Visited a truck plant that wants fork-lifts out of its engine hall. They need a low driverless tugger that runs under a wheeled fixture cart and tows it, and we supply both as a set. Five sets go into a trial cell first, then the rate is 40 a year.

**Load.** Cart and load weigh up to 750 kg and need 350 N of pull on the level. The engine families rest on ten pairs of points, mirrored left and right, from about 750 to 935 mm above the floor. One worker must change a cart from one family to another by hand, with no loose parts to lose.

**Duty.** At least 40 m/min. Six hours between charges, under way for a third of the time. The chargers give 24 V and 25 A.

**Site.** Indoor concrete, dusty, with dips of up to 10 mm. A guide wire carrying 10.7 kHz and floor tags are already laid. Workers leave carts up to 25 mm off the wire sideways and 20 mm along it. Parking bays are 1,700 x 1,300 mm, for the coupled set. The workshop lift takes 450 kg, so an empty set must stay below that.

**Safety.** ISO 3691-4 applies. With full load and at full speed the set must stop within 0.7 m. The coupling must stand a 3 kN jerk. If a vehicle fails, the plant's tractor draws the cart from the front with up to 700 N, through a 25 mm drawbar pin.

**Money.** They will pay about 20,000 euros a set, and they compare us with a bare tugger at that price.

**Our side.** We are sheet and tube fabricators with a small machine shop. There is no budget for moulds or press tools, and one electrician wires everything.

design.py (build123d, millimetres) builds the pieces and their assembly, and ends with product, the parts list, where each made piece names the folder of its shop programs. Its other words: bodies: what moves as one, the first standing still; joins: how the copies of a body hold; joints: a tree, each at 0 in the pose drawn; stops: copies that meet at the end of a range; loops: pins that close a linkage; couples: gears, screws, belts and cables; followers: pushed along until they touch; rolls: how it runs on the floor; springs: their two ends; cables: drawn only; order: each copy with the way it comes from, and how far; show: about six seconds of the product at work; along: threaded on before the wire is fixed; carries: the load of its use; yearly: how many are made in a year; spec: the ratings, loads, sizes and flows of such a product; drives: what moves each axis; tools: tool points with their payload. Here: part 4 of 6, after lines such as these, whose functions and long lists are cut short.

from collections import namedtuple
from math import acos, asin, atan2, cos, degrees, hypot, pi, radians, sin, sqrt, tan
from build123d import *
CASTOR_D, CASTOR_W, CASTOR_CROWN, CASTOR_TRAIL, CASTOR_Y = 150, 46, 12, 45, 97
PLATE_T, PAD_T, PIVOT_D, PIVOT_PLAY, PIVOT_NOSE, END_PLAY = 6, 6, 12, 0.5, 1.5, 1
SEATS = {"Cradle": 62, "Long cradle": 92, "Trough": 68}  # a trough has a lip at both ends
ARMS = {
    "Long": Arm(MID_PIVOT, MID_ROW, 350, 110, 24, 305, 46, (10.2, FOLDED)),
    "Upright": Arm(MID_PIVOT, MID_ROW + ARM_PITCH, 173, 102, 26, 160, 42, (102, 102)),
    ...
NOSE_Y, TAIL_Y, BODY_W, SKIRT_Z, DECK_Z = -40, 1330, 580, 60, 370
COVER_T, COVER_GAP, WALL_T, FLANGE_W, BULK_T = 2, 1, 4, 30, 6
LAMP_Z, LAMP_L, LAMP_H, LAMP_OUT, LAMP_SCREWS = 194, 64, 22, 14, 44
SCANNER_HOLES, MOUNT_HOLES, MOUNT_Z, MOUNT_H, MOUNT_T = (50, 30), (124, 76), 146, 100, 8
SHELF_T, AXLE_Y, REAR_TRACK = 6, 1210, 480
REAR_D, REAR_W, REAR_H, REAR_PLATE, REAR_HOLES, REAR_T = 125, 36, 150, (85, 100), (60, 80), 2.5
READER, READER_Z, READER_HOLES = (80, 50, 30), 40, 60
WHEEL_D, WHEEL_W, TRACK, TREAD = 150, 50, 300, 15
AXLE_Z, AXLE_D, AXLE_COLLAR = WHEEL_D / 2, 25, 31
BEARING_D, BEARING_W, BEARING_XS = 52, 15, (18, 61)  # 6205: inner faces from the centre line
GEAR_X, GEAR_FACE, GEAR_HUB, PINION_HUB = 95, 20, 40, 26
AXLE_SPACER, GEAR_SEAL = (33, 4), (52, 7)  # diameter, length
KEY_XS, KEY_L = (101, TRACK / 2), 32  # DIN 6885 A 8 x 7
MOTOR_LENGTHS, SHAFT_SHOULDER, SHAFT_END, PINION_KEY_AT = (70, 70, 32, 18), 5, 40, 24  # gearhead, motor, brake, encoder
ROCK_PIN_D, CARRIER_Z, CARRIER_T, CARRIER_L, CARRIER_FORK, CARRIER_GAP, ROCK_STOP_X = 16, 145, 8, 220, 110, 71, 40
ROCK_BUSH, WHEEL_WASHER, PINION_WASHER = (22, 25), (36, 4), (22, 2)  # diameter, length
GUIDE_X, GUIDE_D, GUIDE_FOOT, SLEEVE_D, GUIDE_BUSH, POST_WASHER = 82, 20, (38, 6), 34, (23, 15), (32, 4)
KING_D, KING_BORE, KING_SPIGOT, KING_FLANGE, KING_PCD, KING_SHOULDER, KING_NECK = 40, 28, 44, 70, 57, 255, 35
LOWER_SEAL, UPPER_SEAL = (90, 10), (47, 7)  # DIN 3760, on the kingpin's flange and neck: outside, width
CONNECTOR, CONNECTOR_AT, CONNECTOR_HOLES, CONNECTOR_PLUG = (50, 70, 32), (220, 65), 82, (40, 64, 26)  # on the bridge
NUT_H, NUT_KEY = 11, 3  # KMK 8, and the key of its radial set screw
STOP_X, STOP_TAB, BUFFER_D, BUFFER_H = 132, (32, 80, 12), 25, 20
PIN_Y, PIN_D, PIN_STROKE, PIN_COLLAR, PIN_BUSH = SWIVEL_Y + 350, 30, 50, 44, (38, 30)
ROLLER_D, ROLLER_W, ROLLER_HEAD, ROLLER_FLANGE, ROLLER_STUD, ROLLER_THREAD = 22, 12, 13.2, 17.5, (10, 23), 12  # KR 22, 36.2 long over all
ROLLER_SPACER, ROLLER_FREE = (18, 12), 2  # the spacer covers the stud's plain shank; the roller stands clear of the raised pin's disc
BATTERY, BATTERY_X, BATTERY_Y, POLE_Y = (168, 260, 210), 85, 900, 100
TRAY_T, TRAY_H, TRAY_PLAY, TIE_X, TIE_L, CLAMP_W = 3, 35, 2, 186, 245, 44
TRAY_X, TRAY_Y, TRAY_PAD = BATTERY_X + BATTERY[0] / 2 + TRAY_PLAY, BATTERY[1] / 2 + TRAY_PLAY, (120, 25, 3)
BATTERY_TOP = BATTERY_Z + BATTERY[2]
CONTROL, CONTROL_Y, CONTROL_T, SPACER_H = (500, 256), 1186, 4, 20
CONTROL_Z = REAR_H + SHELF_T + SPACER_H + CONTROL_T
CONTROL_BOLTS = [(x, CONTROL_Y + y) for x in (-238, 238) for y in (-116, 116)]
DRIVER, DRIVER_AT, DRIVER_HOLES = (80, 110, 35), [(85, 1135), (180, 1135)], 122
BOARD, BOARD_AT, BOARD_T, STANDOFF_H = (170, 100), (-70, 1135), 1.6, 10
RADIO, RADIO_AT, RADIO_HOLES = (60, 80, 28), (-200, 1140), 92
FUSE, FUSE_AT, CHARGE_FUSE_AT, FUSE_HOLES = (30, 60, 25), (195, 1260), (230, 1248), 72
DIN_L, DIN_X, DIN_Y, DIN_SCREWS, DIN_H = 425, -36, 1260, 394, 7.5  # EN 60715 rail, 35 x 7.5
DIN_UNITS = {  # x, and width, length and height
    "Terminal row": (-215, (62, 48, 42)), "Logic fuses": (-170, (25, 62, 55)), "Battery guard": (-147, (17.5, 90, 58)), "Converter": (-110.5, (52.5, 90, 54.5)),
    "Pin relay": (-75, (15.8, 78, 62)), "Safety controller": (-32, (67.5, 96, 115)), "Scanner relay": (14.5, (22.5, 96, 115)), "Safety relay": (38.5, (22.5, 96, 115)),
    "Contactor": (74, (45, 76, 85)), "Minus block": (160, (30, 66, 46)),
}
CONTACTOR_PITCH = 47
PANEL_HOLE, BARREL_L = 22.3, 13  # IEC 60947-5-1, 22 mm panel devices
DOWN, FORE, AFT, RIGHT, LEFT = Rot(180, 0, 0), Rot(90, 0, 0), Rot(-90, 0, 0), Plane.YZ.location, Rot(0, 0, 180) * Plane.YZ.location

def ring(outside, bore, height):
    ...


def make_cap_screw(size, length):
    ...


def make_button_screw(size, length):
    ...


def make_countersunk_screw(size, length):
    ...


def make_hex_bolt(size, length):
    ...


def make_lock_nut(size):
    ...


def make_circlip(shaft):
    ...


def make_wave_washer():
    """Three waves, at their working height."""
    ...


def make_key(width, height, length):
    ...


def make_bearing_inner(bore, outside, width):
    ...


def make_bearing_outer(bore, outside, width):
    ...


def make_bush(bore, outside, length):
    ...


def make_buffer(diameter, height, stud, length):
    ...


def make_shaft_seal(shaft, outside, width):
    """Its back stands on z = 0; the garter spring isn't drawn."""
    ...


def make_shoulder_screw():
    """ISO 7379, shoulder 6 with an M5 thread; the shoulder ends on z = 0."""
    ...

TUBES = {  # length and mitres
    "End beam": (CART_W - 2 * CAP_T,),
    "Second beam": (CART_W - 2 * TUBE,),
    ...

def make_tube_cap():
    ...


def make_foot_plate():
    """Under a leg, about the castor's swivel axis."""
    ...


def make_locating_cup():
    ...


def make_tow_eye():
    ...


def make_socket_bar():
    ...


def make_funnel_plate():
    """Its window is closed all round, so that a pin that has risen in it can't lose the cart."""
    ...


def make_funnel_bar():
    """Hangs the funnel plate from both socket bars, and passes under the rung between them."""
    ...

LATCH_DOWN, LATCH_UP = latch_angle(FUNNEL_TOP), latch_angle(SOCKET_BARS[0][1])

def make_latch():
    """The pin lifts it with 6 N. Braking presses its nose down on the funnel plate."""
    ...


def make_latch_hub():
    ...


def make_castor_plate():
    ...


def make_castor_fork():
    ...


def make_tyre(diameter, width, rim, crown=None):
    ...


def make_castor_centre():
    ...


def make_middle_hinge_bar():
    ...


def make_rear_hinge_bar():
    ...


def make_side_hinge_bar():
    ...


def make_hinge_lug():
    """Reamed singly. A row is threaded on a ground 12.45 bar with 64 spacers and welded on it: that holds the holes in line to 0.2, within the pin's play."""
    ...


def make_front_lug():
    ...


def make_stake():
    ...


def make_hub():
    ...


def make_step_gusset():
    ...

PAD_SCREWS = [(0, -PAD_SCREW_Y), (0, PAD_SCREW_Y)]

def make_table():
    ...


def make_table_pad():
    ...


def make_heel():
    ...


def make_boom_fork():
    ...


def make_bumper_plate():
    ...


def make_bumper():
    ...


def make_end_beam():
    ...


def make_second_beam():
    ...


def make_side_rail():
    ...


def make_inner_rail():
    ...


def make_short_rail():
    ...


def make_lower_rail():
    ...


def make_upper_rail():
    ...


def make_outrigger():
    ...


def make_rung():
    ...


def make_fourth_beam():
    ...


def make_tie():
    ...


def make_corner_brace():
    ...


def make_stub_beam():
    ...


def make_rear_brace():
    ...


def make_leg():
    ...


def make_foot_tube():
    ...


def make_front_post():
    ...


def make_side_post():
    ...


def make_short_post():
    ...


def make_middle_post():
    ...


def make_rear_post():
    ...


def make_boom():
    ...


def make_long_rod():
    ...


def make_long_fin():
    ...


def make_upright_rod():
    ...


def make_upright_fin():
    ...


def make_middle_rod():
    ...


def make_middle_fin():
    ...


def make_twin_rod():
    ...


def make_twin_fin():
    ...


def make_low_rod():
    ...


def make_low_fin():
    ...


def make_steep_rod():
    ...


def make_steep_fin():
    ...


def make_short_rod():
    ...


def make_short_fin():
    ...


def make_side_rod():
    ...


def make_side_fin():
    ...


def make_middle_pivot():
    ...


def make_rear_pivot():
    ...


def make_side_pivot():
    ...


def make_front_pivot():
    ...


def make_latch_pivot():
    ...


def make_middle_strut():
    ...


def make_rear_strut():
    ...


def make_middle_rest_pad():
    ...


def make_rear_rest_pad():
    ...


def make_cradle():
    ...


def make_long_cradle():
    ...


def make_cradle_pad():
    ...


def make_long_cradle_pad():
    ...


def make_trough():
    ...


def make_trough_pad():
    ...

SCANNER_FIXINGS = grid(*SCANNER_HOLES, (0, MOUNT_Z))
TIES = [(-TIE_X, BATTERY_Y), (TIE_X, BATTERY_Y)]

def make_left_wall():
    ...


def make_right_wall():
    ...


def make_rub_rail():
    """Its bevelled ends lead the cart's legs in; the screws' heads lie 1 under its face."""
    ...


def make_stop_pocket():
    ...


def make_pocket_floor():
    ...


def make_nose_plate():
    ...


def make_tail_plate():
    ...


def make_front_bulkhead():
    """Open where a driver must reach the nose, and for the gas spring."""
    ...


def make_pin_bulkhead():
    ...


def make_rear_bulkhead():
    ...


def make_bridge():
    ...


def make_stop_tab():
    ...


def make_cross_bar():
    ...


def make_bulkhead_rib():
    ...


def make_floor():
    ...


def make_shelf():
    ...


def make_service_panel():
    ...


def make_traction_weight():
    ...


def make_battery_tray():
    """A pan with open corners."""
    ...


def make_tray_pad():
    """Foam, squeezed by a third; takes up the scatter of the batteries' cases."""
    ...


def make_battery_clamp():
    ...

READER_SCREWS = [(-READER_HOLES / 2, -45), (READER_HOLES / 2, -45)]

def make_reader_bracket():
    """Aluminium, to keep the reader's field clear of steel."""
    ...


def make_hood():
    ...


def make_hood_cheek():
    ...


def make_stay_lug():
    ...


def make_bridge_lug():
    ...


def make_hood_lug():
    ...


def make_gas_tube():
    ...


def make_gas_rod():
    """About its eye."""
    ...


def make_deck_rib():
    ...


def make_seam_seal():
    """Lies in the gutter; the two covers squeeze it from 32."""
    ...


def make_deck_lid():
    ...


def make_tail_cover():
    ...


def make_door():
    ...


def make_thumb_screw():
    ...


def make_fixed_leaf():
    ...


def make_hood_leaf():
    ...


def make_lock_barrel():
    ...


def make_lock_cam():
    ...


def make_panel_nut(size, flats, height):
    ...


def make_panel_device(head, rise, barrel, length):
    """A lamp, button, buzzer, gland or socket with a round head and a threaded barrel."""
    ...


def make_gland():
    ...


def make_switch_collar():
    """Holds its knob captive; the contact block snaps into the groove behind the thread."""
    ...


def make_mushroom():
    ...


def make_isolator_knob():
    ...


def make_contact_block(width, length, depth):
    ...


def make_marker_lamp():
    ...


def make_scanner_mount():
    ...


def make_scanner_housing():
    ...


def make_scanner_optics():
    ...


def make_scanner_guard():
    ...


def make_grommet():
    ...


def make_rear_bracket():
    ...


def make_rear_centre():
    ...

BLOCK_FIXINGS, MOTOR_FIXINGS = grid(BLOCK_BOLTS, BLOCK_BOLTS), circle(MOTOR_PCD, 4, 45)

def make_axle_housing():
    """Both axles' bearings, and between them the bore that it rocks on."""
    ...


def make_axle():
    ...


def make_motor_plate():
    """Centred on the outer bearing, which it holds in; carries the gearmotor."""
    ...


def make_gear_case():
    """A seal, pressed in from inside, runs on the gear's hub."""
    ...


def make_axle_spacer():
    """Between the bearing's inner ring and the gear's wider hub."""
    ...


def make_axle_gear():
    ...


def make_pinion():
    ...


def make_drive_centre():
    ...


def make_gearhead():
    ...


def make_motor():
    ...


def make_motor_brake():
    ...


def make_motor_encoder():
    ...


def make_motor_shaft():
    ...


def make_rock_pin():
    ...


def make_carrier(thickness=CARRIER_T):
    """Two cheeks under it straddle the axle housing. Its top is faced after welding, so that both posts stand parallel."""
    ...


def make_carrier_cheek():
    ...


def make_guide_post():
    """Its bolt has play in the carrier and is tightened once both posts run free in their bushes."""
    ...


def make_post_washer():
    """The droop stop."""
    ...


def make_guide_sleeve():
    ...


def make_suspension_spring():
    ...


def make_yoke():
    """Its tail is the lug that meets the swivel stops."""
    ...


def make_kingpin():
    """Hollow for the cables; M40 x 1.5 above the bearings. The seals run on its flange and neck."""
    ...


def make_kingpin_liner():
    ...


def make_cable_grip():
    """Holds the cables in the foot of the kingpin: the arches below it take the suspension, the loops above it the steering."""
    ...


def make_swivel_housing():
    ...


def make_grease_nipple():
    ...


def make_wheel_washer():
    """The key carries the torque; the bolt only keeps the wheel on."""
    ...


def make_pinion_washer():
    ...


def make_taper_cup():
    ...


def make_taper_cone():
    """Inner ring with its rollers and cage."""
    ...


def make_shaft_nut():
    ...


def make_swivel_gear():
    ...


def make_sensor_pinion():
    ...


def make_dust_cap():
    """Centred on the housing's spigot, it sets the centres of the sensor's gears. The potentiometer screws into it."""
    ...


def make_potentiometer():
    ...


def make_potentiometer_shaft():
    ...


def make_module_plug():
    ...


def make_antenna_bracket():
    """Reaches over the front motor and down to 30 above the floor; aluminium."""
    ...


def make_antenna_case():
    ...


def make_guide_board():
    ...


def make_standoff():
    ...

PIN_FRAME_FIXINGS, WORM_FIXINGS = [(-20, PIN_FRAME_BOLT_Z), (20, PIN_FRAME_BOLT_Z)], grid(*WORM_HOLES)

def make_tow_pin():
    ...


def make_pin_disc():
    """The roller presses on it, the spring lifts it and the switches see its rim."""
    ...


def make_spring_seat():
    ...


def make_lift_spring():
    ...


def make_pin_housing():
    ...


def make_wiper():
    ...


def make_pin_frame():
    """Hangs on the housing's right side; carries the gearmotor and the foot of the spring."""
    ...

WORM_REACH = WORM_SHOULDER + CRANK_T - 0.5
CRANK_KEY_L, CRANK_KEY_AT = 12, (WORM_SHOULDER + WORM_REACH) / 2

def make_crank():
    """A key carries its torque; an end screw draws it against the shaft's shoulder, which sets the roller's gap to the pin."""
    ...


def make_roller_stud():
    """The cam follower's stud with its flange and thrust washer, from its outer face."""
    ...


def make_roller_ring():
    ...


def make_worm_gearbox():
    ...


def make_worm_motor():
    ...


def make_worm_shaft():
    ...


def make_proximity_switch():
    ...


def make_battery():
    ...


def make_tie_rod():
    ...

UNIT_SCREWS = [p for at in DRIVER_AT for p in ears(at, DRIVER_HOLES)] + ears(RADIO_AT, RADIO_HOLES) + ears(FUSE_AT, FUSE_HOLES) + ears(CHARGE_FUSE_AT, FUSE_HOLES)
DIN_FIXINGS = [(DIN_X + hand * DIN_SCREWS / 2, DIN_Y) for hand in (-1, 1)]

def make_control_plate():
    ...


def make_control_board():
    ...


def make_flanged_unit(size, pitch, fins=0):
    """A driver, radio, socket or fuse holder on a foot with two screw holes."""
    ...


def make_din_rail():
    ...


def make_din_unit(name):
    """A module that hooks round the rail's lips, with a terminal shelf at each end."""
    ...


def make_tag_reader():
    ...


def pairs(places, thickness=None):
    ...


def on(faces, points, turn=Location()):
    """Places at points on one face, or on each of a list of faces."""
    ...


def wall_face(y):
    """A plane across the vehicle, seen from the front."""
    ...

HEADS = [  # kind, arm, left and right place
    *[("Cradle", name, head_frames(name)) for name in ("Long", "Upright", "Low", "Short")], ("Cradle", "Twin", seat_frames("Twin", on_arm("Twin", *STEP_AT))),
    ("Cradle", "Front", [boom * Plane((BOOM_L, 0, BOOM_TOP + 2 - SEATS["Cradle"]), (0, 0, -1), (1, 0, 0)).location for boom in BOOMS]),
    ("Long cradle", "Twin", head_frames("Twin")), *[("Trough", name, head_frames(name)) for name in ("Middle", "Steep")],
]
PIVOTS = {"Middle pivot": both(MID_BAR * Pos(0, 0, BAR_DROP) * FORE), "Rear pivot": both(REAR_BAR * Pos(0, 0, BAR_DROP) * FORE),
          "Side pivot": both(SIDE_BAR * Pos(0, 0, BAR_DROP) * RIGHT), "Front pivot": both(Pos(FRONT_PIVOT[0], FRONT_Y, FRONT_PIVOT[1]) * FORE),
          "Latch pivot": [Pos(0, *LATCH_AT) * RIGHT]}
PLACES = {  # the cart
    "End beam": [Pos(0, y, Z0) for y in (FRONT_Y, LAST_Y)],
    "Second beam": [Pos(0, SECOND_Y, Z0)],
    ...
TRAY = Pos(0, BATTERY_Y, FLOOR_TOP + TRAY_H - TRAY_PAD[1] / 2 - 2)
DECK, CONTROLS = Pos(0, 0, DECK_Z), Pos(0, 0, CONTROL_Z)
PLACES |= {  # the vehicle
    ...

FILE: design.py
    "Tray pad": pairs([TRAY * Pos(TRAY_X, 0) * LEFT, TRAY * Pos(BATTERY_X, -TRAY_Y) * AFT, TRAY * Pos(BATTERY_X, TRAY_Y) * FORE]) + [TRAY * Pos(BATTERY[0] / 2 - BATTERY_X, 0) * RIGHT],
    "Tie rod": on(Pos(0, 0, BATTERY_TOP + 15), TIES), "Tie nut": on(Pos(0, 0, SKIRT_Z), TIES, DOWN) + on(Pos(0, 0, BATTERY_TOP + TRAY_T), TIES),
    "Control plate": [Pos(0, 0, CONTROL_Z - CONTROL_T)], "Plate spacer": on(Pos(0, 0, REAR_H + SHELF_T), CONTROL_BOLTS), "Control plate screw": on(CONTROLS, CONTROL_BOLTS),
    "Control board": [Pos(*BOARD_AT, CONTROL_Z + STANDOFF_H)],
    "Motor driver": on(CONTROLS, DRIVER_AT), "Radio": on(CONTROLS, [RADIO_AT]), "Main fuse": on(CONTROLS, [FUSE_AT]), "Charge fuse": on(CONTROLS, [CHARGE_FUSE_AT]),
    "Unit screw": on(CONTROLS * Pos(0, 0, 2), UNIT_SCREWS) + on(CONTROLS * Pos(0, 0, 1), DIN_FIXINGS),
    "Mounting rail": on(CONTROLS, [(DIN_X, DIN_Y)]),
    **{name: on(CONTROLS, [(x + k * CONTACTOR_PITCH, DIN_Y, DIN_H) for k in range(2 if name == "Contactor" else 1)]) for name, (x, _) in DIN_UNITS.items()},
}


def placed(name, piece):
    return [place * piece for place in PLACES[name]]


if __name__ == "__main__":
    assembly = Compound(children=[
        *placed("End beam", make_end_beam()),  # End beam
        *placed("Second beam", make_second_beam()),  # Second beam
        *placed("Side rail", make_side_rail()),  # Side rail
        *placed("Inner rail", make_inner_rail()),  # Inner rail
        *placed("Short rail", make_short_rail()),  # Short rail
        *placed("Lower rail", make_lower_rail()),  # Lower rail
        *placed("Upper rail", make_upper_rail()),  # Upper rail
        *placed("Outrigger", make_outrigger()),  # Outrigger
        *placed("Rung", make_rung()),  # Rung
        *placed("Fourth beam", make_fourth_beam()),  # Fourth beam
        *placed("Tie", make_tie()),  # Tie
        *placed("Corner brace", make_corner_brace()),  # Corner brace
        *placed("Stub beam", make_stub_beam()),  # Stub beam
        *placed("Rear brace", make_rear_brace()),  # Rear brace
        *placed("Leg", make_leg()),  # Leg
        *placed("Foot tube", make_foot_tube()),  # Foot tube
        *placed("Front post", make_front_post()),  # Front post
        *placed("Side post", make_side_post()),  # Side post
        *placed("Short post", make_short_post()),  # Short post
        *placed("Middle post", make_middle_post()),  # Middle post
        *placed("Rear post", make_rear_post()),  # Rear post
        *placed("Tube cap", make_tube_cap()),  # Tube cap
        *placed("Foot plate", make_foot_plate()),  # Foot plate
        *placed("Locating cup", make_locating_cup()),  # Locating cup
        *placed("Tow eye", make_tow_eye()),  # Tow eye
        *placed("Socket bar", make_socket_bar()),  # Socket bar
        *placed("Middle hinge bar", make_middle_hinge_bar()),  # Middle hinge bar
        *placed("Rear hinge bar", make_rear_hinge_bar()),  # Rear hinge bar
        *placed("Side hinge bar", make_side_hinge_bar()),  # Side hinge bar
        *placed("Middle strut", make_middle_strut()),  # Middle strut
        *placed("Rear strut", make_rear_strut()),  # Rear strut
        *placed("Stake", make_stake()),  # Stake
        *placed("Hinge lug", make_hinge_lug()),  # Hinge lug
        *placed("Front lug", make_front_lug()),  # Front lug
        *placed("Boom fork", make_boom_fork()),  # Boom fork
        *placed("Bumper plate", make_bumper_plate()),  # Bumper plate
        *placed("Bumper", make_bumper()),  # Bumper
        *placed("Bumper screw", make_countersunk_screw(4, 10)),  # Bumper screw
        *placed("Middle rest pad", make_middle_rest_pad()),  # Middle rest pad
        *placed("Rear rest pad", make_rear_rest_pad()),  # Rear rest pad
        *placed("Middle pivot", make_middle_pivot()),  # Middle pivot
        *placed("Rear pivot", make_rear_pivot()),  # Rear pivot
        *placed("Side pivot", make_side_pivot()),  # Side pivot
        *placed("Front pivot", make_front_pivot()),  # Front pivot
        *placed("Latch pivot", make_latch_pivot()),  # Latch pivot
        *placed("Pivot circlip", make_circlip(PIVOT_D)),  # Pivot circlip
        *placed("Hub", make_hub()),  # Hub
        *placed("Wave washer", make_wave_washer()),  # Wave washer
        *placed("Long rod", make_long_rod()),  # Long rod
        *placed("Upright rod", make_upright_rod()),  # Upright rod
        *placed("Middle rod", make_middle_rod()),  # Middle rod

        *placed("Twin rod", make_twin_rod()),  # Twin rod
        *placed("Low rod", make_low_rod()),  # Low rod
        *placed("Steep rod", make_steep_rod()),  # Steep rod
        *placed("Short rod", make_short_rod()),  # Short rod
        *placed("Side rod", make_side_rod()),  # Side rod
        *placed("Long fin", make_long_fin()),  # Long fin
        *placed("Upright fin", make_upright_fin()),  # Upright fin
        *placed("Middle fin", make_middle_fin()),  # Middle fin
        *placed("Twin fin", make_twin_fin()),  # Twin fin
        *placed("Low fin", make_low_fin()),  # Low fin
        *placed("Steep fin", make_steep_fin()),  # Steep fin
        *placed("Short fin", make_short_fin()),  # Short fin
        *placed("Side fin", make_side_fin()),  # Side fin
        *placed("Step gusset", make_step_gusset()),  # Step gusset
        *placed("Boom", make_boom()),  # Boom
        *placed("Heel", make_heel()),  # Heel
        *placed("Cradle", make_cradle()),  # Cradle
        *placed("Cradle pad", make_cradle_pad()),  # Cradle pad
        *placed("Long cradle", make_long_cradle()),  # Long cradle
        *placed("Long cradle pad", make_long_cradle_pad()),  # Long cradle pad
        *placed("Trough", make_trough()),  # Trough
        *placed("Trough pad", make_trough_pad()),  # Trough pad
        *placed("Table", make_table()),  # Table
        *placed("Table pad", make_table_pad()),  # Table pad
        *placed("Pad screw", make_countersunk_screw(5, 12)),  # Pad screw
        *placed("Funnel bar", make_funnel_bar()),  # Funnel bar
        *placed("Funnel plate", make_funnel_plate()),  # Funnel plate
        *placed("Latch", make_latch()),  # Latch
        *placed("Latch hub", make_latch_hub()),  # Latch hub
        *placed("Socket bolt", make_hex_bolt(10, 25)),  # Socket bolt
        *placed("Castor plate", make_castor_plate()),  # Castor plate
        *placed("Castor fork", make_castor_fork()),  # Castor fork
        *placed("Castor centre", make_castor_centre()),  # Castor centre
        *placed("Castor tyre", make_tyre(CASTOR_D, CASTOR_W, CASTOR_D - 26, CASTOR_CROWN)),  # Castor tyre
        *placed("Castor screw", make_cap_screw(8, 25)),  # Castor screw
        *placed("Castor nut", make_lock_nut(8)),  # Castor nut
        *placed("Left wall", make_left_wall()),  # Left wall
        *placed("Right wall", make_right_wall()),  # Right wall
        *placed("Nose plate", make_nose_plate()),  # Nose plate
        *placed("Tail plate", make_tail_plate()),  # Tail plate
        *placed("Front bulkhead", make_front_bulkhead()),  # Front bulkhead
        *placed("Pin bulkhead", make_pin_bulkhead()),  # Pin bulkhead
        *placed("Rear bulkhead", make_rear_bulkhead()),  # Rear bulkhead
        *placed("Bridge", make_bridge()),  # Bridge
        *placed("Stop tab", make_stop_tab()),  # Stop tab
        *placed("Swivel buffer", make_buffer(BUFFER_D, BUFFER_H, 6, 8)),  # Swivel buffer
        *placed("Cross bar", make_cross_bar()),  # Cross bar
        *placed("Bulkhead rib", make_bulkhead_rib()),  # Bulkhead rib
        *placed("Stop pocket", make_stop_pocket()),  # Stop pocket
        *placed("Pocket floor", make_pocket_floor()),  # Pocket floor
        *placed("Floor", make_floor()),  # Floor
        *placed("Shelf", make_shelf()),  # Shelf
        *placed("Service panel", make_service_panel()),  # Service panel
        *placed("Battery tray", make_battery_tray()),  # Battery tray
        *placed("Grommet", make_grommet()),  # Grommet
        *placed("Traction weight", make_traction_weight()),  # Traction weight
        *placed("Weight bolt", make_hex_bolt(10, 60)),  # Weight bolt
        *placed("Tail weight bolt", make_hex_bolt(10, 100)),  # Tail weight bolt
        *placed("Weight nut", make_lock_nut(10)),  # Weight nut
        *placed("Rub rail", make_rub_rail()),  # Rub rail
        *placed("Rail screw", make_countersunk_screw(5, 12)),  # Rail screw
        *placed("Rear castor bracket", make_rear_bracket()),  # Rear castor bracket
        *placed("Rear castor centre", make_rear_centre()),  # Rear castor centre
        *placed("Rear castor tyre", make_tyre(REAR_D, REAR_W, REAR_D - 30)),  # Rear castor tyre
        *placed("Rear castor bolt", make_hex_bolt(8, 20)),  # Rear castor bolt
        *placed("Rear castor nut", make_lock_nut(8)),  # Rear castor nut
        *placed("Hood", make_hood()),  # Hood
        *placed("Hood cheek", make_hood_cheek()),  # Hood cheek
        *placed("Stay lug", make_stay_lug()),  # Stay lug
        *placed("Bridge lug", make_bridge_lug()),  # Bridge lug
        *placed("Hood lug", make_hood_lug()),  # Hood lug
        *placed("Gas spring tube", make_gas_tube()),  # Gas spring tube
        *placed("Gas spring rod", make_gas_rod()),  # Gas spring rod
        *placed("Gas spring screw", make_shoulder_screw()),  # Gas spring screw
        *placed("Fixed leaf", make_fixed_leaf()),  # Fixed leaf
        *placed("Hood leaf", make_hood_leaf()),  # Hood leaf
        *placed("Hinge screw", make_button_screw(4, 8)),  # Hinge screw
        *placed("Hood screw", make_button_screw(4, 12)),  # Hood screw
        *placed("Hood nut", make_lock_nut(4)),  # Hood nut
        *placed("Lock barrel", make_lock_barrel()),  # Lock barrel
        *placed("Lock cam", make_lock_cam()),  # Lock cam
        *placed("Lock nut", make_panel_nut(19, 22, 3)),  # Lock nut
        *placed("Deck lid", make_deck_lid()),  # Deck lid
        *placed("Deck rib", make_deck_rib()),  # Deck rib
        *placed("Seam seal", make_seam_seal()),  # Seam seal
        *placed("Tail cover", make_tail_cover()),  # Tail cover
        *placed("Lid screw", make_button_screw(4, 6)),  # Lid screw
        *placed("Skirt screw", make_button_screw(4, 8)),  # Skirt screw
        *placed("Skirt spacer", ring(12, 4.3, COVER_GAP)),  # Skirt spacer
        *placed("Door", make_door()),  # Door
        *placed("Thumb screw", make_thumb_screw()),  # Thumb screw
        *placed("Scanner mount", make_scanner_mount()),  # Scanner mount
        *placed("Scanner housing", make_scanner_housing()),  # Scanner housing
        *placed("Scanner optics", make_scanner_optics()),  # Scanner optics
        *placed("Scanner screw", make_countersunk_screw(5, 16)),  # Scanner screw
        *placed("Mount screw", make_cap_screw(6, 20)),  # Mount screw
        *placed("Mount nut", make_lock_nut(6)),  # Mount nut
        *placed("Scanner guard", make_scanner_guard()),  # Scanner guard
        *placed("Guard screw", make_cap_screw(6, 16)),  # Guard screw
        *placed("Marker lamp", make_marker_lamp()),  # Marker lamp
        *placed("Lamp screw", make_cap_screw(4, 10)),  # Lamp screw
        *placed("Warning lamp", make_panel_device(20, 10, 16, 35)),  # Warning lamp
        *placed("Warning lamp nut", make_panel_nut(16, 20, 4)),  # Warning lamp nut
        *placed("Horn", make_panel_device(29, 10, 22, 45)),  # Horn
        *placed("Horn nut", make_panel_nut(22, 27, 5)),  # Horn nut
        *placed("Cable gland", make_gland()),  # Cable gland
        *placed("Gland nut", make_panel_nut(12, 15, 4)),  # Gland nut
        *placed("Stop collar", make_switch_collar()),  # Stop collar
        *placed("Stop mushroom", make_mushroom()),  # Stop mushroom
        *placed("Stop nut", make_panel_nut(22, 27, 5)),  # Stop nut
        *placed("Stop contacts", make_contact_block(30, 38, 34)),  # Stop contacts
        *placed("Isolator collar", make_switch_collar()),  # Isolator collar
        *placed("Isolator knob", make_isolator_knob()),  # Isolator knob
        *placed("Isolator nut", make_panel_nut(22, 27, 5)),  # Isolator nut
        *placed("Isolator contacts", make_contact_block(44, 44, 40)),  # Isolator contacts
        *placed("Charge socket", make_panel_device(32, 12, 22, 35)),  # Charge socket
        *placed("Charge socket nut", make_panel_nut(22, 27, 5)),  # Charge socket nut
        *placed("Reset button", make_panel_device(29, 12, 22, 40)),  # Reset button
        *placed("Reset nut", make_panel_nut(22, 27, 5)),  # Reset nut
        *placed("Pendant socket", make_panel_device(29, 8, 22, 35)),  # Pendant socket
        *placed("Pendant socket nut", make_panel_nut(22, 27, 5)),  # Pendant socket nut
        *placed("Release switch", make_panel_device(29, 18, 22, 45)),  # Release switch
        *placed("Release switch nut", make_panel_nut(22, 27, 5)),  # Release switch nut
        *placed("Aerial", make_panel_device(36, 20, 12, 16)),  # Aerial
        *placed("Aerial nut", make_panel_nut(12, 15, 4)),  # Aerial nut
        *placed("Status lamp", make_panel_device(10, 3, 8, 20)),  # Status lamp
        *placed("Status lamp nut", make_panel_nut(8, 10, 2.5)),  # Status lamp nut
        *placed("Reader bracket", make_reader_bracket()),  # Reader bracket
        *placed("Tag reader", make_tag_reader()),  # Tag reader
        *placed("Reader screw", make_cap_screw(4, 10)),  # Reader screw
        *placed("Reader bracket screw", make_cap_screw(6, 10)),  # Reader bracket screw
        *placed("Axle housing", make_axle_housing()),  # Axle housing
        *placed("Rocker bush", make_bush(ROCK_PIN_D + 0.05, *ROCK_BUSH)),  # Rocker bush
        *placed("Axle", make_axle()),  # Axle
        *placed("Axle spacer", make_axle_spacer()),  # Axle spacer
        *placed("Axle gear", make_axle_gear()),  # Axle gear
        *placed("Pinion", make_pinion()),  # Pinion
        *placed("Wheel bearing inner", make_bearing_inner(AXLE_D, BEARING_D, BEARING_W)),  # Wheel bearing inner
        *placed("Wheel bearing outer", make_bearing_outer(AXLE_D, BEARING_D, BEARING_W)),  # Wheel bearing outer
        *placed("Axle key", make_key(8, 7, KEY_L)),  # Axle key
        *placed("Motor plate", make_motor_plate()),  # Motor plate
        *placed("Plate screw", make_cap_screw(8, 25)),  # Plate screw
        *placed("Gearhead", make_gearhead()),  # Gearhead
        *placed("Motor shaft", make_motor_shaft()),  # Motor shaft
        *placed("Drive motor", make_motor()),  # Drive motor
        *placed("Motor brake", make_motor_brake()),  # Motor brake
        *placed("Motor encoder", make_motor_encoder()),  # Motor encoder
        *placed("Motor screw", make_cap_screw(5, 20)),  # Motor screw
        *placed("Pinion key", make_key(5, 5, 20)),  # Pinion key
        *placed("Pinion washer", make_pinion_washer()),  # Pinion washer
        *placed("Pinion screw", make_button_screw(5, 16)),  # Pinion screw
        *placed("Gear case", make_gear_case()),  # Gear case
        *placed("Gear seal", make_shaft_seal(GEAR_HUB, *GEAR_SEAL)),  # Gear seal
        *placed("Case screw", make_countersunk_screw(4, 50)),  # Case screw
        *placed("Drive wheel centre", make_drive_centre()),  # Drive wheel centre
        *placed("Drive tyre", make_tyre(WHEEL_D, WHEEL_W, WHEEL_D - 2 * TREAD)),  # Drive tyre
        *placed("Wheel washer", make_wheel_washer()),  # Wheel washer
        *placed("Wheel bolt", make_hex_bolt(10, 25)),  # Wheel bolt
        *placed("Carrier", make_carrier()),  # Carrier
        *placed("Carrier cheek", make_carrier_cheek()),  # Carrier cheek
        *placed("Rock pin", make_rock_pin()),  # Rock pin
        *placed("Rock circlip", make_circlip(ROCK_PIN_D)),  # Rock circlip
        *placed("Rocker buffer", make_buffer(30, 30, 8, 8)),  # Rocker buffer
        *placed("Guide post", make_guide_post()),  # Guide post
        *placed("Suspension spring", make_suspension_spring()),  # Suspension spring
        *placed("Post washer", make_post_washer()),  # Post washer
        *placed("Post screw", make_button_screw(6, 12)),  # Post screw
        *placed("Post bolt", make_hex_bolt(8, 20)),  # Post bolt
        *placed("Guide sleeve", make_guide_sleeve()),  # Guide sleeve
        *placed("Guide bush", make_bush(GUIDE_D + 0.02, *GUIDE_BUSH)),  # Guide bush
        *placed("Yoke", make_yoke()),  # Yoke
        *placed("Kingpin", make_kingpin()),  # Kingpin
        *placed("Kingpin screw", make_cap_screw(6, 25)),  # Kingpin screw
        *placed("Swivel housing", make_swivel_housing()),  # Swivel housing
        *placed("Lower seal", make_shaft_seal(KING_FLANGE, *LOWER_SEAL)),  # Lower seal
        *placed("Upper seal", make_shaft_seal(KING_NECK, *UPPER_SEAL)),  # Upper seal
        *placed("Kingpin liner", make_kingpin_liner()),  # Kingpin liner
        *placed("Cable grip", make_cable_grip()),  # Cable grip
        *placed("Module socket", make_flanged_unit(CONNECTOR, CONNECTOR_HOLES)),  # Module socket
        *placed("Module plug", make_module_plug()),  # Module plug
        *placed("Connector screw", make_cap_screw(4, 10)),  # Connector screw
        *placed("Grease nipple", make_grease_nipple()),  # Grease nipple
        *placed("Swivel bearing cup", make_taper_cup()),  # Swivel bearing cup
        *placed("Swivel bearing cone", make_taper_cone()),  # Swivel bearing cone
        *placed("Shaft nut", make_shaft_nut()),  # Shaft nut
        *placed("Housing screw", make_cap_screw(8, 20)),  # Housing screw
        *placed("Swivel gear", make_swivel_gear()),  # Swivel gear
        *placed("Sensor pinion", make_sensor_pinion()),  # Sensor pinion
        *placed("Dust cap", make_dust_cap()),  # Dust cap
        *placed("Dust cap screw", make_cap_screw(4, 35)),  # Dust cap screw
        *placed("Potentiometer", make_potentiometer()),  # Potentiometer
        *placed("Potentiometer shaft", make_potentiometer_shaft()),  # Potentiometer shaft
        *placed("Antenna bracket", make_antenna_bracket()),  # Antenna bracket
        *placed("Antenna bracket screw", make_cap_screw(5, 10)),  # Antenna bracket screw
        *placed("Antenna case", make_antenna_case()),  # Antenna case
        *placed("Antenna case screw", make_cap_screw(4, 35)),  # Antenna case screw
        *placed("Guide board", make_guide_board()),  # Guide board
        *placed("Standoff", make_standoff()),  # Standoff
        *placed("Board screw", make_cap_screw(3, 6)),  # Board screw
        *placed("Pin housing", make_pin_housing()),  # Pin housing
        *placed("Tow pin", make_tow_pin()),  # Tow pin
        *placed("Pin frame", make_pin_frame()),  # Pin frame
        *placed("Pin bush", make_bush(PIN_D + 0.02, *PIN_BUSH)),  # Pin bush
        *placed("Wiper", make_wiper()),  # Wiper
        *placed("Pin disc", make_pin_disc()),  # Pin disc
        *placed("Disc screw", make_cap_screw(8, 25)),  # Disc screw
        *placed("Lift spring", make_lift_spring()),  # Lift spring
        *placed("Spring seat", make_spring_seat()),  # Spring seat
        *placed("Seat screw", make_cap_screw(6, 20)),  # Seat screw
        *placed("Pin frame screw", make_cap_screw(8, 20)),  # Pin frame screw
        *placed("Pin housing screw", make_cap_screw(10, 20)),  # Pin housing screw
        *placed("Worm gearbox", make_worm_gearbox()),  # Worm gearbox
        *placed("Worm motor", make_worm_motor()),  # Worm motor
        *placed("Worm shaft", make_worm_shaft()),  # Worm shaft
        *placed("Worm screw", make_button_screw(6, 16)),  # Worm screw
        *placed("Crank", make_crank()),  # Crank
        *placed("Crank key", make_key(5, 5, CRANK_KEY_L)),  # Crank key
        *placed("Crank screw", make_button_screw(5, 16)),  # Crank screw
        *placed("Roller inner", make_roller_stud()),  # Roller inner
        *placed("Roller outer", make_roller_ring()),  # Roller outer
        *placed("Roller spacer", ring(ROLLER_SPACER[0], 10.2, ROLLER_SPACER[1])),  # Roller spacer
        *placed("Proximity switch", make_proximity_switch()),  # Proximity switch
        *placed("Proximity nut", make_panel_nut(12, 17, 4)),  # Proximity nut
        *placed("Battery", make_battery()),  # Battery
        *placed("Battery clamp", make_battery_clamp()),  # Battery clamp
        *placed("Tray pad", make_tray_pad()),  # Tray pad
        *placed("Tie rod", make_tie_rod()),  # Tie rod
        *placed("Tie nut", make_lock_nut(8)),  # Tie nut
        *placed("Control plate", make_control_plate()),  # Control plate
        *placed("Plate spacer", ring(12, 6.4, SPACER_H)),  # Plate spacer
        *placed("Control plate screw", make_cap_screw(6, 30)),  # Control plate screw
        *placed("Control board", make_control_board()),  # Control board
        *placed("Motor driver", make_flanged_unit(DRIVER, DRIVER_HOLES, 8)),  # Motor driver
        *placed("Radio", make_flanged_unit(RADIO, RADIO_HOLES)),  # Radio
        *placed("Main fuse", make_flanged_unit(FUSE, FUSE_HOLES)),  # Main fuse
        *placed("Charge fuse", make_flanged_unit(FUSE, FUSE_HOLES)),  # Charge fuse
        *placed("Unit screw", make_cap_screw(4, 6)),  # Unit screw
        *placed("Mounting rail", make_din_rail()),  # Mounting rail
        *placed("Terminal row", make_din_unit("Terminal row")),  # Terminal row
        *placed("Logic fuses", make_din_unit("Logic fuses")),  # Logic fuses
        *placed("Converter", make_din_unit("Converter")),  # Converter
        *placed("Battery guard", make_din_unit("Battery guard")),  # Battery guard
        *placed("Pin relay", make_din_unit("Pin relay")),  # Pin relay
        *placed("Safety controller", make_din_unit("Safety controller")),  # Safety controller
        *placed("Scanner relay", make_din_unit("Scanner relay")),  # Scanner relay
        *placed("Safety relay", make_din_unit("Safety relay")),  # Safety relay
        *placed("Contactor", make_din_unit("Contactor")),  # Contactor
        *placed("Minus block", make_din_unit("Minus block")),  # Minus block
    ])


# ================================================================ product
def every(*names):
    return [f"{name}-{k + 1}" for name in names for k in range(len(PLACES[name]))]


def some(name, *numbers):
    return [f"{name}-{k}" for k in numbers]


def share(name, k, parts=2):
    """The kth of equal runs of a piece's copies."""
    size = len(PLACES[name]) // parts
    return every(name)[k * size:(k + 1) * size]


def pair(name, *numbers):
    """The left and right copy of these pairs."""
    return [f"{name}-{2 * k - side}" for k in numbers or (1,) for side in (1, 0)]


def place_of(copy):
    name, _, number = copy.rpartition("-")
    return PLACES[name][int(number) - 1]


def point(place, *at):
    return [round(v, 2) for v in (place * Pos(*at or (0, 0, 0))).position]


def direction(place, *way):
    return [round(v, 4) + 0 for v in (place * Pos(*way)).position - place.position]


def made(material, finish, *names):
    return {name: {"folder": name.lower().replace(" ", "_"), "material": material, "finish": finish} for name in names}


def stock(standard, *names, finish="zinc steel"):
    return {name: {"bought": standard, "finish": finish} for name in names}


def unit(sold_as, **parts):
    """A bought unit. Each part is (material, finish, grams, threads ...)."""
    return {name.replace("_", " "): {"bought": sold_as, "material": material, "finish": finish, "grams": grams, **({"threads": threads} if threads else {})}
            for name, (material, finish, grams, *threads) in parts.items()}


def male(d, pitch, top, bottom):
    return {"male": True, "d": d, "pitch": pitch, "from": [0, 0, top], "to": [0, 0, bottom]}


def female(d, pitch, top, bottom, at=(0, 0), face=Location()):
    return {"male": False, "d": d, "pitch": pitch, "from": point(face, *at, top), "to": point(face, *at, bottom)}


def panel_unit(sold_as, name, nut, finish, grams, d, pitch, length, nut_height):
    return unit(sold_as, **{name: ("PA6", finish, grams, male(d, pitch, 0, -length)), nut: ("PA6", "black plastic", round(d * nut_height * d / 1500, 1), female(d, pitch, 0, nut_height))})


STEEL, SHEET, ALUMINIUM, BRONZE = "mild steel S235", "steel DC01", "aluminium 5052-H32", "sintered bronze"
ORANGE, RED, BLACK, PAD = "#e8480f paint", "#c4161c paint", "black paint", "#b5282d plastic"
FIN_COLOURS = {"Long": ORANGE, "Upright": BLACK, "Middle": "#2a2233 paint", "Twin": "#c98208 paint", "Low": "#35301a paint", "Steep": "#35301a paint", "Short": "#d58a55 paint", "Side": "#2a2233 paint"}
CHASSIS = ["Left wall", "Right wall", "Nose plate", "Tail plate", "Front bulkhead", "Pin bulkhead", "Rear bulkhead", "Bridge", "Stop tab", "Cross bar", "Bulkhead rib", "Floor", "Shelf",
           "Service panel", "Stop pocket", "Pocket floor", "Battery tray", "Bridge lug"]
FRAME = [*[name for name in TUBES if name != "Boom"], "Foot plate", "Locating cup", "Tow eye", "Socket bar", "Middle hinge bar", "Rear hinge bar", "Side hinge bar",
         "Middle strut", "Rear strut", "Stake", "Hinge lug", "Front lug", "Boom fork", "Bumper plate"]
SOCKET_PIECES, LATCH_PIECES = ["Funnel bar", "Funnel plate"], ["Latch", "Latch hub"]

PIECES = {
    **made(STEEL, ORANGE, *FRAME, "Tube cap", "Boom", "Heel", "Hub", *[f"{name} rod" for name in ARMS], "Step gusset", *SEATS, "Table"),
    **{k: v for name, colour in FIN_COLOURS.items() for k, v in made(STEEL, colour, f"{name} fin").items()},
    **made("PP", PAD, "Cradle pad", "Long cradle pad", "Trough pad", "Table pad", "Middle rest pad", "Rear rest pad", "Bumper"),
    **made(STEEL, BLACK, *CHASSIS, *SOCKET_PIECES, *LATCH_PIECES, "Traction weight"), **made("HDPE", "black plastic", "Rub rail"),
    **made(SHEET, RED, "Hood", "Hood cheek", "Tail cover"), **made(STEEL, RED, "Stay lug", "Hood lug"), **made(SHEET, BLACK, "Deck lid", "Deck rib"), **made(SHEET, "#55505a paint", "Door"),
    **made("steel C45", "yellow paint", "Scanner guard"),
    **made(STEEL, "zinc steel", "Battery clamp", "Pin frame", "Carrier", "Carrier cheek", "Yoke", "Motor plate", "Wheel washer", "Pinion washer", "Post washer", "Crank", "Control plate"),
    **made("steel C45", "blackened steel", "Axle housing", "Swivel housing", "Guide sleeve", "Pin housing", "Pin disc", "Axle spacer"),
    **made("steel C45", "zinc steel", *PIVOTS), **made("steel C45", "bright steel", "Rock pin", "Tow pin"), **made("steel C45", "chrome", "Guide post"),
    **made("alloy steel 42CrMo4", "blackened steel", "Axle", "Kingpin", "Axle gear", "Pinion"),
    **made("spring steel", "blackened steel", "Suspension spring", "Lift spring"),
    **made(ALUMINIUM, "aluminium", "Reader bracket", "Antenna bracket"), **made(ALUMINIUM, BLACK, "Scanner mount"), **made("aluminium 6061-T6", "aluminium", "Dust cap"),
    **made("brass C360", "brass", "Swivel gear", "Sensor pinion"), **made("acetal (POM)", "white plastic", "Spring seat", "Kingpin liner"),
    **made("PETG", "dark grey plastic", "Gear case", "Antenna case"), **made("FR4", "green", "Control board", "Guide board"),

    **stock("ISO4762 M3x6", "Board screw"), **stock("ISO4762 M4x6", "Unit screw"), **stock("ISO4762 M4x10", "Lamp screw", "Reader screw", "Connector screw"),
    **stock("ISO4762 M4x35", "Dust cap screw", "Antenna case screw"), **stock("ISO10642 M4x50", "Case screw"),
    **stock("ISO4762 M5x10", "Antenna bracket screw"), **stock("ISO4762 M5x20", "Motor screw"),
    **stock("ISO4762 M6x10", "Reader bracket screw"), **stock("ISO4762 M6x20", "Mount screw", "Seat screw"), **stock("ISO4762 M6x16", "Guard screw"),
    **stock("ISO4762 M6x25", "Kingpin screw"), **stock("ISO4762 M6x30", "Control plate screw"), **stock("ISO4762 M8x20", "Pin frame screw", "Housing screw"),
    **stock("ISO4762 M8x25", "Castor screw", "Plate screw", "Disc screw"), **stock("ISO4762 M10x20", "Pin housing screw"),
    **stock("ISO7380 M4x8", "Hinge screw", "Skirt screw", finish="blackened steel"), **stock("ISO7380 M4x12", "Hood screw", finish="blackened steel"),
    **stock("ISO7380 M5x16", "Pinion screw", "Crank screw"), **stock("ISO7380 M4x6", "Lid screw", finish="blackened steel"), **stock("ISO7380 M6x16", "Worm screw"),
    **stock("ISO10642 M4x10", "Bumper screw", finish="blackened steel"), **stock("ISO7380 M6x12", "Post screw"),
    **stock("ISO10642 M5x12", "Pad screw", "Rail screw", finish="blackened steel"), **stock("ISO10642 M5x16", "Scanner screw"),
    **stock("ISO4017 M8x20", "Rear castor bolt", "Post bolt"), **stock("ISO4017 M10x25", "Socket bolt", "Wheel bolt"),
    **stock("ISO4017 M10x60", "Weight bolt"), **stock("ISO4017 M10x100", "Tail weight bolt"),
    **stock("ISO10511 M4", "Hood nut"), **stock("ISO7040 M6", "Mount nut"), **stock("ISO7040 M8", "Castor nut", "Rear castor nut", "Tie nut"), **stock("ISO7040 M10", "Weight nut"), **stock(f"ROD M8x{TIE_L}", "Tie rod"),

    "Wave washer": {"bought": "wave spring washer 12 x 18 x 0.2, for 12 mm shaft, 25 N", "material": "spring steel", "finish": "bright steel", "grams": 0.2, "flexible": True},
    **unit("retaining ring DIN 471 for a 12 mm shaft", Pivot_circlip=("spring steel", "blackened steel", 0.5)),
    **unit("retaining ring DIN 471 for a 16 mm shaft", Rock_circlip=("spring steel", "blackened steel", 0.7)),
    **unit("deep-groove ball bearing 6205-2RS, 25 x 52 x 15, sealed and greased", Wheel_bearing_inner=("bearing steel 100Cr6", "steel", 45), Wheel_bearing_outer=("bearing steel 100Cr6", "steel", 85)),
    **unit("cam follower KR 22, needle bearing, stud M10 x 1, sealed", Roller_inner=("bearing steel 100Cr6", "steel", 30, male(10, 1, ROLLER_THREAD - ROLLER_HEAD - ROLLER_STUD[1], -ROLLER_HEAD - ROLLER_STUD[1])),
           Roller_outer=("bearing steel 100Cr6", "steel", 15)),
    **unit("rotary shaft seal 70 x 90 x 10, type A, nbr", Lower_seal=("rubber NBR", "black rubber", 55)), **unit("rotary shaft seal 35 x 47 x 7, type A, nbr", Upper_seal=("rubber NBR", "black rubber", 11)),
    **unit("rotary shaft seal 40 x 52 x 7, type A, nbr", Gear_seal=("rubber NBR", "black rubber", 13)),
    **unit("gas spring with eyes 6/15, stroke 150, length 365, 200 N", Gas_spring_tube=(STEEL, BLACK, 90), Gas_spring_rod=("steel C35", "chrome", 47)),
    **unit("shoulder screw ISO 7379 6 x 8, M5", Gas_spring_screw=("steel", "blackened steel", 5, male(5, 0.8, 0, -9.5))),
    **unit("parallel key DIN6885 A 5 x 5 x 12, steel C45", Crank_key=("steel C45", "bright steel", 2.1)),
    **unit("parallel key DIN6885 A 8 x 7 x 32, steel C45", Axle_key=("steel C45", "bright steel", 13)),
    **unit("parallel key DIN6885 A 5 x 5 x 20, steel C45", Pinion_key=("steel C45", "bright steel", 3.7)),
    # fills the gap between wall and skirt under each screw
    **unit("self-adhesive spacer washer 4.3 x 12 x 1, PA6", Skirt_spacer=("PA6", "black plastic", 0.1)),
    **unit("spacer sleeve 10.2 x 18 x 12", Roller_spacer=("steel", "zinc steel", 16)), **unit("spacer sleeve 6.4 x 12 x 20", Plate_spacer=("steel", "zinc steel", 13)),
    **unit("hexagon standoff M3 x 10, male and female", Standoff=("brass", "nickel", 2, male(3, 0.5, 0, -5), female(3, 0.5, STANDOFF_H, STANDOFF_H - 7))),
    **unit("flat knurled thumb screw M4 x 8, head 20 x 4", Thumb_screw=("steel", "black plastic", 5, male(4, 0.7, 0, -8))),
    **unit("sintered bronze bush 16 x 22 x 25", Rocker_bush=(BRONZE, "bronze", 30)), **unit("wrapped composite bush 20 x 23 x 15, PTFE lined", Guide_bush=("steel", "tin", 11)),
    **unit("sintered bronze bush 30 x 38 x 30", Pin_bush=(BRONZE, "bronze", 85)), **unit("rod wiper 30 x 40 x 7, NBR in a steel case", Wiper=("rubber NBR", "black rubber", 9)),
    **unit("tapered roller bearing 30208 (ISO 355 3DB040), greased", Swivel_bearing_cup=("bearing steel 100Cr6", "ground steel", 139), Swivel_bearing_cone=("bearing steel 100Cr6", "ground steel", 281)),
    # its set screw keeps the bearings' setting; of insert and screw only the socket is drawn
    **unit("lock nut KMK 8, M40 x 1.5, with locking insert and set screw", Shaft_nut=("steel", "steel", 100, female(KING_D, 1.5, 0, NUT_H))),
    **unit("grease nipple DIN 71412 A M6", Grease_nipple=("steel", "zinc steel", 2, male(6, 1, 0, -5))),
    **unit("rubber buffer 25 x 20, stud M6", Swivel_buffer=("rubber", "black rubber", 18, male(6, 1, 0, -8))),
    **unit("rubber buffer 30 x 30, stud M8", Rocker_buffer=("rubber", "black rubber", 36, male(8, 1.25, 0, -8))),
    **unit("self-adhesive EPDM foam strip 120 x 25 x 3", Tray_pad=("foam", "black rubber", 1.5)),
    **unit("self-adhesive EPDM foam strip 510 x 30 x 32", Seam_seal=("foam", "black rubber", 60)),
    **unit("rubber grommet 64 x 56 x 6", Grommet=("rubber", "black rubber", 16)), **unit("slit gland insert 24 x 12 for five cables", Cable_grip=("rubber", "black rubber", 4)),
    **unit("swivel castor, top plate 106 x 90, 150 x 46 crowned polyurethane on cast iron, 400 kg", Castor_plate=("zinc steel", "zinc steel", 480), Castor_fork=("zinc steel", "zinc steel", 720),
           Castor_centre=("cast iron", "#7a3418 paint", 1500), Castor_tyre=("rubber", "black rubber", 300)),
    **unit("rigid castor, top plate 100 x 85, 125 x 36 polyurethane on cast iron, 200 kg", Rear_castor_bracket=("zinc steel", "zinc steel", 480), Rear_castor_centre=("cast iron", "grey paint", 900), Rear_castor_tyre=("rubber", "#c9772b plastic", 220)),
    **unit("drive wheel 150 x 50, polyurethane on cast iron, bore 25 with keyway, 600 kg", Drive_wheel_centre=("cast iron", "grey paint", 2300), Drive_tyre=("rubber", "#c9772b plastic", 380)),
    **unit("stop hinge 50 x 40, opens 110 degrees, black die-cast zinc", Fixed_leaf=("zinc", "black paint", 38), Hood_leaf=("zinc", "black paint", 32)),
    **unit("cam lock 19 x 14, cam 35", Lock_barrel=("zinc", "black paint", 18, male(19, 1, 0, -14)), Lock_cam=("steel", "black paint", 22), Lock_nut=("steel", "zinc steel", 4, female(19, 1, 0, 3))),
    **unit("brushless gear motor 24 V 200 W 3000 rpm, planetary 25:1, spring brake 24 V 1.3 N m with varistor, safety encoder 1024 lines",
           Gearhead=("steel", "dark grey paint", 1150, *[female(5, 0.8, 0, -10, at) for at in MOTOR_FIXINGS]), Drive_motor=("aluminium", "black paint", 1250),
           Motor_brake=("steel", "zinc steel", 480), Motor_encoder=("aluminium", "black plastic", 90), Motor_shaft=("steel", "steel", 90, female(5, 0.8, SHAFT_END, SHAFT_END - 13))),
    **unit("worm gear motor 24 V 2.5 A, 15 rpm, 12 N m, self-locking, 80 x 80, shouldered shaft 14 mm with M5 end thread", Worm_gearbox=("aluminium", "aluminium", 1000, *[female(6, 1, 0, -12, at) for at in WORM_FIXINGS]),
           Worm_motor=("steel", "black paint", 950), Worm_shaft=("steel", "steel", 170, female(5, 0.8, WORM_REACH, WORM_REACH - 15))),
    **unit("three-turn potentiometer, two tracks of 10k, knurled shaft 6", Potentiometer=("PA6", "blue plastic", 30, male(10, 0.75, 0, -7)), Potentiometer_shaft=("steel", "steel", 4)),
    **unit("keyed plug and socket with latch, 6 poles 35 A and 24 signal poles", Module_socket=("PA6", "grey plastic", 130), Module_plug=("PA6", "grey plastic", 90)),
    **unit("inductive proximity switch M12, 24 V PNP, range 4", Proximity_switch=("brass", "nickel", 25, male(12, 1, 0, -40)), Proximity_nut=("brass", "nickel", 4, female(12, 1, 0, 4))),
    **unit("safety laser scanner 24 V 8 W, 270 degrees, protective field 3 m, four switched field sets", Scanner_housing=("aluminium", "#f2b10c paint", 750),
           Scanner_optics=("PC", "black plastic", 450, *[female(5, 0.8, 0, 9.5, at, wall_face(NOSE_Y - MOUNT_T)) for at in SCANNER_FIXINGS])),
    **unit("amber LED marker lamp 24 V 1 W, 64 x 22", Marker_lamp=("PC", "#b8501a plastic", 25, *[female(4, 0.7, 0, 8, (side * LAMP_SCREWS / 2, 0)) for side in (-1, 1)])),
    **panel_unit("red LED signal lamp 16 mm, 24 V 0.5 W", "Warning lamp", "Warning lamp nut", "#7a1c14 plastic", 10, 16, 1, 14, 4),
    **panel_unit("panel buzzer 22 mm, 24 V 0.5 W, 90 dB", "Horn", "Horn nut", "black plastic", 22, 22, 1.5, 14, 5),
    **panel_unit("charging socket 22 mm, 24 V 40 A, two touch-proof poles and an interlock contact, sealed back", "Charge socket", "Charge socket nut", "grey plastic", 30, 22, 1.5, 14, 5),
    **panel_unit("reset push button 22 mm, 24 V, 1 NO", "Reset button", "Reset nut", "blue plastic", 25, 22, 1.5, 14, 5),
    **panel_unit("pendant socket 22 mm, 24 V 2 A, 12 poles", "Pendant socket", "Pendant socket nut", "black plastic", 28, 22, 1.5, 14, 5),
    **panel_unit("key switch 22 mm, three positions, 24 V 3 A, 2 NO and 2 NC", "Release switch", "Release switch nut", "black plastic", 45, 22, 1.5, 14, 5),
    **panel_unit("puck aerial 2.4 GHz, M12 stud", "Aerial", "Aerial nut", "black plastic", 30, 12, 1.5, 16, 4),
    **panel_unit("white LED pilot lamp 8 mm, 24 V 0.2 W, plug-in lead", "Status lamp", "Status lamp nut", "white plastic", 3, 8, 0.75, 12, 2.5),
    **panel_unit("cable gland M12 x 1.5, for cable to 7", "Cable gland", "Gland nut", "black plastic", 5, 12, 1.5, 9, 4),
    **unit("emergency stop button 22 mm, 40 mm low head, twist release, 2 NC", Stop_collar=("PA6", "black plastic", 14, male(22, 1.5, 0, -BARREL_L)), Stop_mushroom=("PA6", "red plastic", 14),
           Stop_nut=("PA6", "grey plastic", 4, female(22, 1.5, 0, 5)), Stop_contacts=("PA6", "grey plastic", 28)),
    **unit("battery isolator switch 22 mm, 48 V 50 A, sealed back", Isolator_collar=("PA6", "yellow plastic", 14, male(22, 1.5, 0, -BARREL_L)), Isolator_knob=("PA6", "red plastic", 18),
           Isolator_nut=("PA6", "grey plastic", 4, female(22, 1.5, 0, 5)), Isolator_contacts=("PA6", "grey plastic", 90)),
    **unit("RFID tag reader 24 V 2 W, 80 x 50", Tag_reader=("PBT-GF30", "blue plastic", 180, *[female(4, 0.7, READER[2], READER[2] - 9, (x, 0)) for x, _ in READER_SCREWS])),
    **unit("gel lead-acid battery 12 V 70 Ah", Battery=("ABS", "#8b8f94 plastic", 24000)),
    **unit("brushless motor driver 24 V, 15 A steady, 30 A peak, with safe torque off", Motor_driver=("aluminium", "black anodised", 380)),
    **unit("wireless client 24 V 3 W, serial port", Radio=("aluminium", "dark blue paint", 180)), **unit("fuse holder with 50 A strip fuse, 32 V", Main_fuse=("PA6", "black plastic", 60)),
    **unit("fuse holder with 40 A strip fuse, 32 V", Charge_fuse=("PA6", "black plastic", 60)),
    **unit(f"mounting rail EN 60715 35 x 7.5, {DIN_L} long", Mounting_rail=("steel", "zinc steel", 147)),
    **unit("rail terminal blocks 2.5 mm2, twelve double-deck ways", Terminal_row=("PA6", "grey plastic", 130)), **unit("rail fuse terminals, three ways: 5 A, 2 A and 10 A fuses", Logic_fuses=("PA6", "black plastic", 55)),
    **unit("rail DC-DC converter, 18 to 36 V in, 24 V 2.5 A out", Converter=("PC", "grey plastic", 215)), **unit("two-channel safety relay 24 V with monitored reset, 4 NO", Safety_relay=("PA6", "yellow plastic", 200)),
    **unit("DC contactor 50 A, coil 24 V 5 W, mirror contact", Contactor=("PA6", "light grey plastic", 480)), **unit("rail distribution block 80 A, ten ways", Minus_block=("PA6", "blue plastic", 80)),
    **unit("modular safety controller 24 V 7 W: 16 inputs, 8 outputs, speed module for two encoders with loop-through, two analogue inputs", Safety_controller=("PA6", "yellow plastic", 480)),

    **unit("two-channel safety relay 24 V with automatic restart, 4 NO and 1 NC", Scanner_relay=("PA6", "yellow plastic", 200)),
    **unit("rail low-voltage cut-off 24 V 6 A, opens under 22 V", Battery_guard=("PC", "grey plastic", 70)), **unit("rail relay 16 A changeover, coil 24 V 0.4 W with diode", Pin_relay=("PA6", "grey plastic", 60)),
}

# ---------------------------------------------------------------- bodies and joints
HANDS = ("left", "right")
PAD_SCREW_COUNT = 2 * len(PAD_SCREWS)


def arm_pieces(name, side):
    """The steel of one arm, its pads, and their screws."""
    steel = [f"Hub-{2 * list(ARMS).index(name) + side + 1}", f"{name} rod-{side + 1}", f"{name} fin-{side + 1}"] if name in ARMS else [
        f"Boom-{side + 1}", *share("Heel", side), every("Tube cap")[side - 2]]
    seats = [2 * k + side for k, arm in enumerate([head[1] for head in HEADS] + ["Side"]) if arm == name]
    heads, pads = every(*SEATS, "Table"), every(*[f"{kind} pad" for kind in (*SEATS, "Table")])
    steel += [f"Step gusset-{side + 1}"] * (name == "Twin") + [heads[k] for k in seats]
    return steel, [pads[k] for k in seats], [every("Pad screw")[PAD_SCREW_COUNT * k + n] for k in seats for n in range(PAD_SCREW_COUNT)]


ALL_ARMS = [(name, side, f"{HANDS[side]} {name.lower()} arm") for name in (*ARMS, "Front") for side in (0, 1)]
FRAME_CAPS, REST_SCREWS = every("Tube cap")[:-2], every("Pad screw")[-8:] + every("Bumper screw")
CORNERS = ("front left", "front right", "rear left", "rear right")
BODIES = {
    "chassis": every(*CHASSIS),
    "hood": every("Hood", "Hood cheek", "Stay lug", "Hood lug", "Hood leaf", "Hood screw", "Hood nut", "Lock barrel", "Lock nut") + ["Gas spring screw-2"],
    "gas tube": every("Gas spring tube"), "gas rod": every("Gas spring rod"),
    "lock": every("Lock cam"),
    "swivel": every("Kingpin", "Yoke", "Kingpin screw", "Guide sleeve", "Guide bush", "Swivel bearing cone", "Shaft nut", "Swivel gear", "Suspension spring", "Kingpin liner", "Cable grip"),
    "angle sensor": every("Potentiometer shaft", "Sensor pinion"),
    "carrier": every("Carrier", "Carrier cheek", "Guide post", "Post bolt", "Post washer", "Post screw", "Rocker buffer", "Rock pin", "Rock circlip", "Antenna bracket", "Antenna bracket screw", "Antenna case",
                     "Antenna case screw", "Guide board") + pair("Standoff") + pair("Board screw"),
    "bogie": every("Axle housing", "Rocker bush", "Wheel bearing outer", "Motor plate", "Plate screw", "Gearhead", "Drive motor", "Motor brake", "Motor encoder", "Motor screw", "Gear case", "Gear seal", "Case screw"),
    **{f"{hand} wheel": [c for name in ("Axle", "Wheel bearing inner", "Axle key", "Axle spacer", "Axle gear", "Drive wheel centre", "Drive tyre", "Wheel washer", "Wheel bolt") for c in share(name, k)] for k, hand in enumerate(HANDS)},
    **{f"{hand} pinion": [c for name in ("Motor shaft", "Pinion", "Pinion key", "Pinion washer", "Pinion screw") for c in share(name, k)] for k, hand in enumerate(HANDS)},
    **{f"{hand} rear wheel": [f"Rear castor centre-{k + 1}", f"Rear castor tyre-{k + 1}"] for k, hand in enumerate(HANDS)},
    "pin": every("Tow pin", "Pin disc", "Disc screw"),
    "crank": every("Worm shaft", "Crank", "Crank key", "Crank screw", "Roller spacer", "Roller inner") + ["Pinion washer-3"],
    "roller": every("Roller outer"),
    "cart": every(*FRAME, *SOCKET_PIECES, *PIVOTS, "Pivot circlip", "Wave washer", "Socket bolt", "Bumper", "Middle rest pad", "Rear rest pad", "Castor plate", "Castor screw", "Castor nut") + FRAME_CAPS + REST_SCREWS,
    "latch": every(*LATCH_PIECES),
    **{f"{corner} fork": [f"Castor fork-{k + 1}"] for k, corner in enumerate(CORNERS)},
    **{f"{corner} castor": [f"Castor centre-{k + 1}", f"Castor tyre-{k + 1}"] for k, corner in enumerate(CORNERS)},
    **{body: sum(arm_pieces(name, side), []) for name, side, body in ALL_ARMS},
}
X, Y, Z = [1, 0, 0], [0, 1, 0], [0, 0, 1]
DRIVE_OUT = 1500  # the vehicle is clear of the cart
LATCH_SWING = round(LATCH_DOWN + LATCH_UP, 2)


def joint(name, base, at, axis, kind="hinge", body=None, **more):
    return {"name": name, "type": kind, "on": base, "moves": body or name, "at": at, "axis": axis, **more}
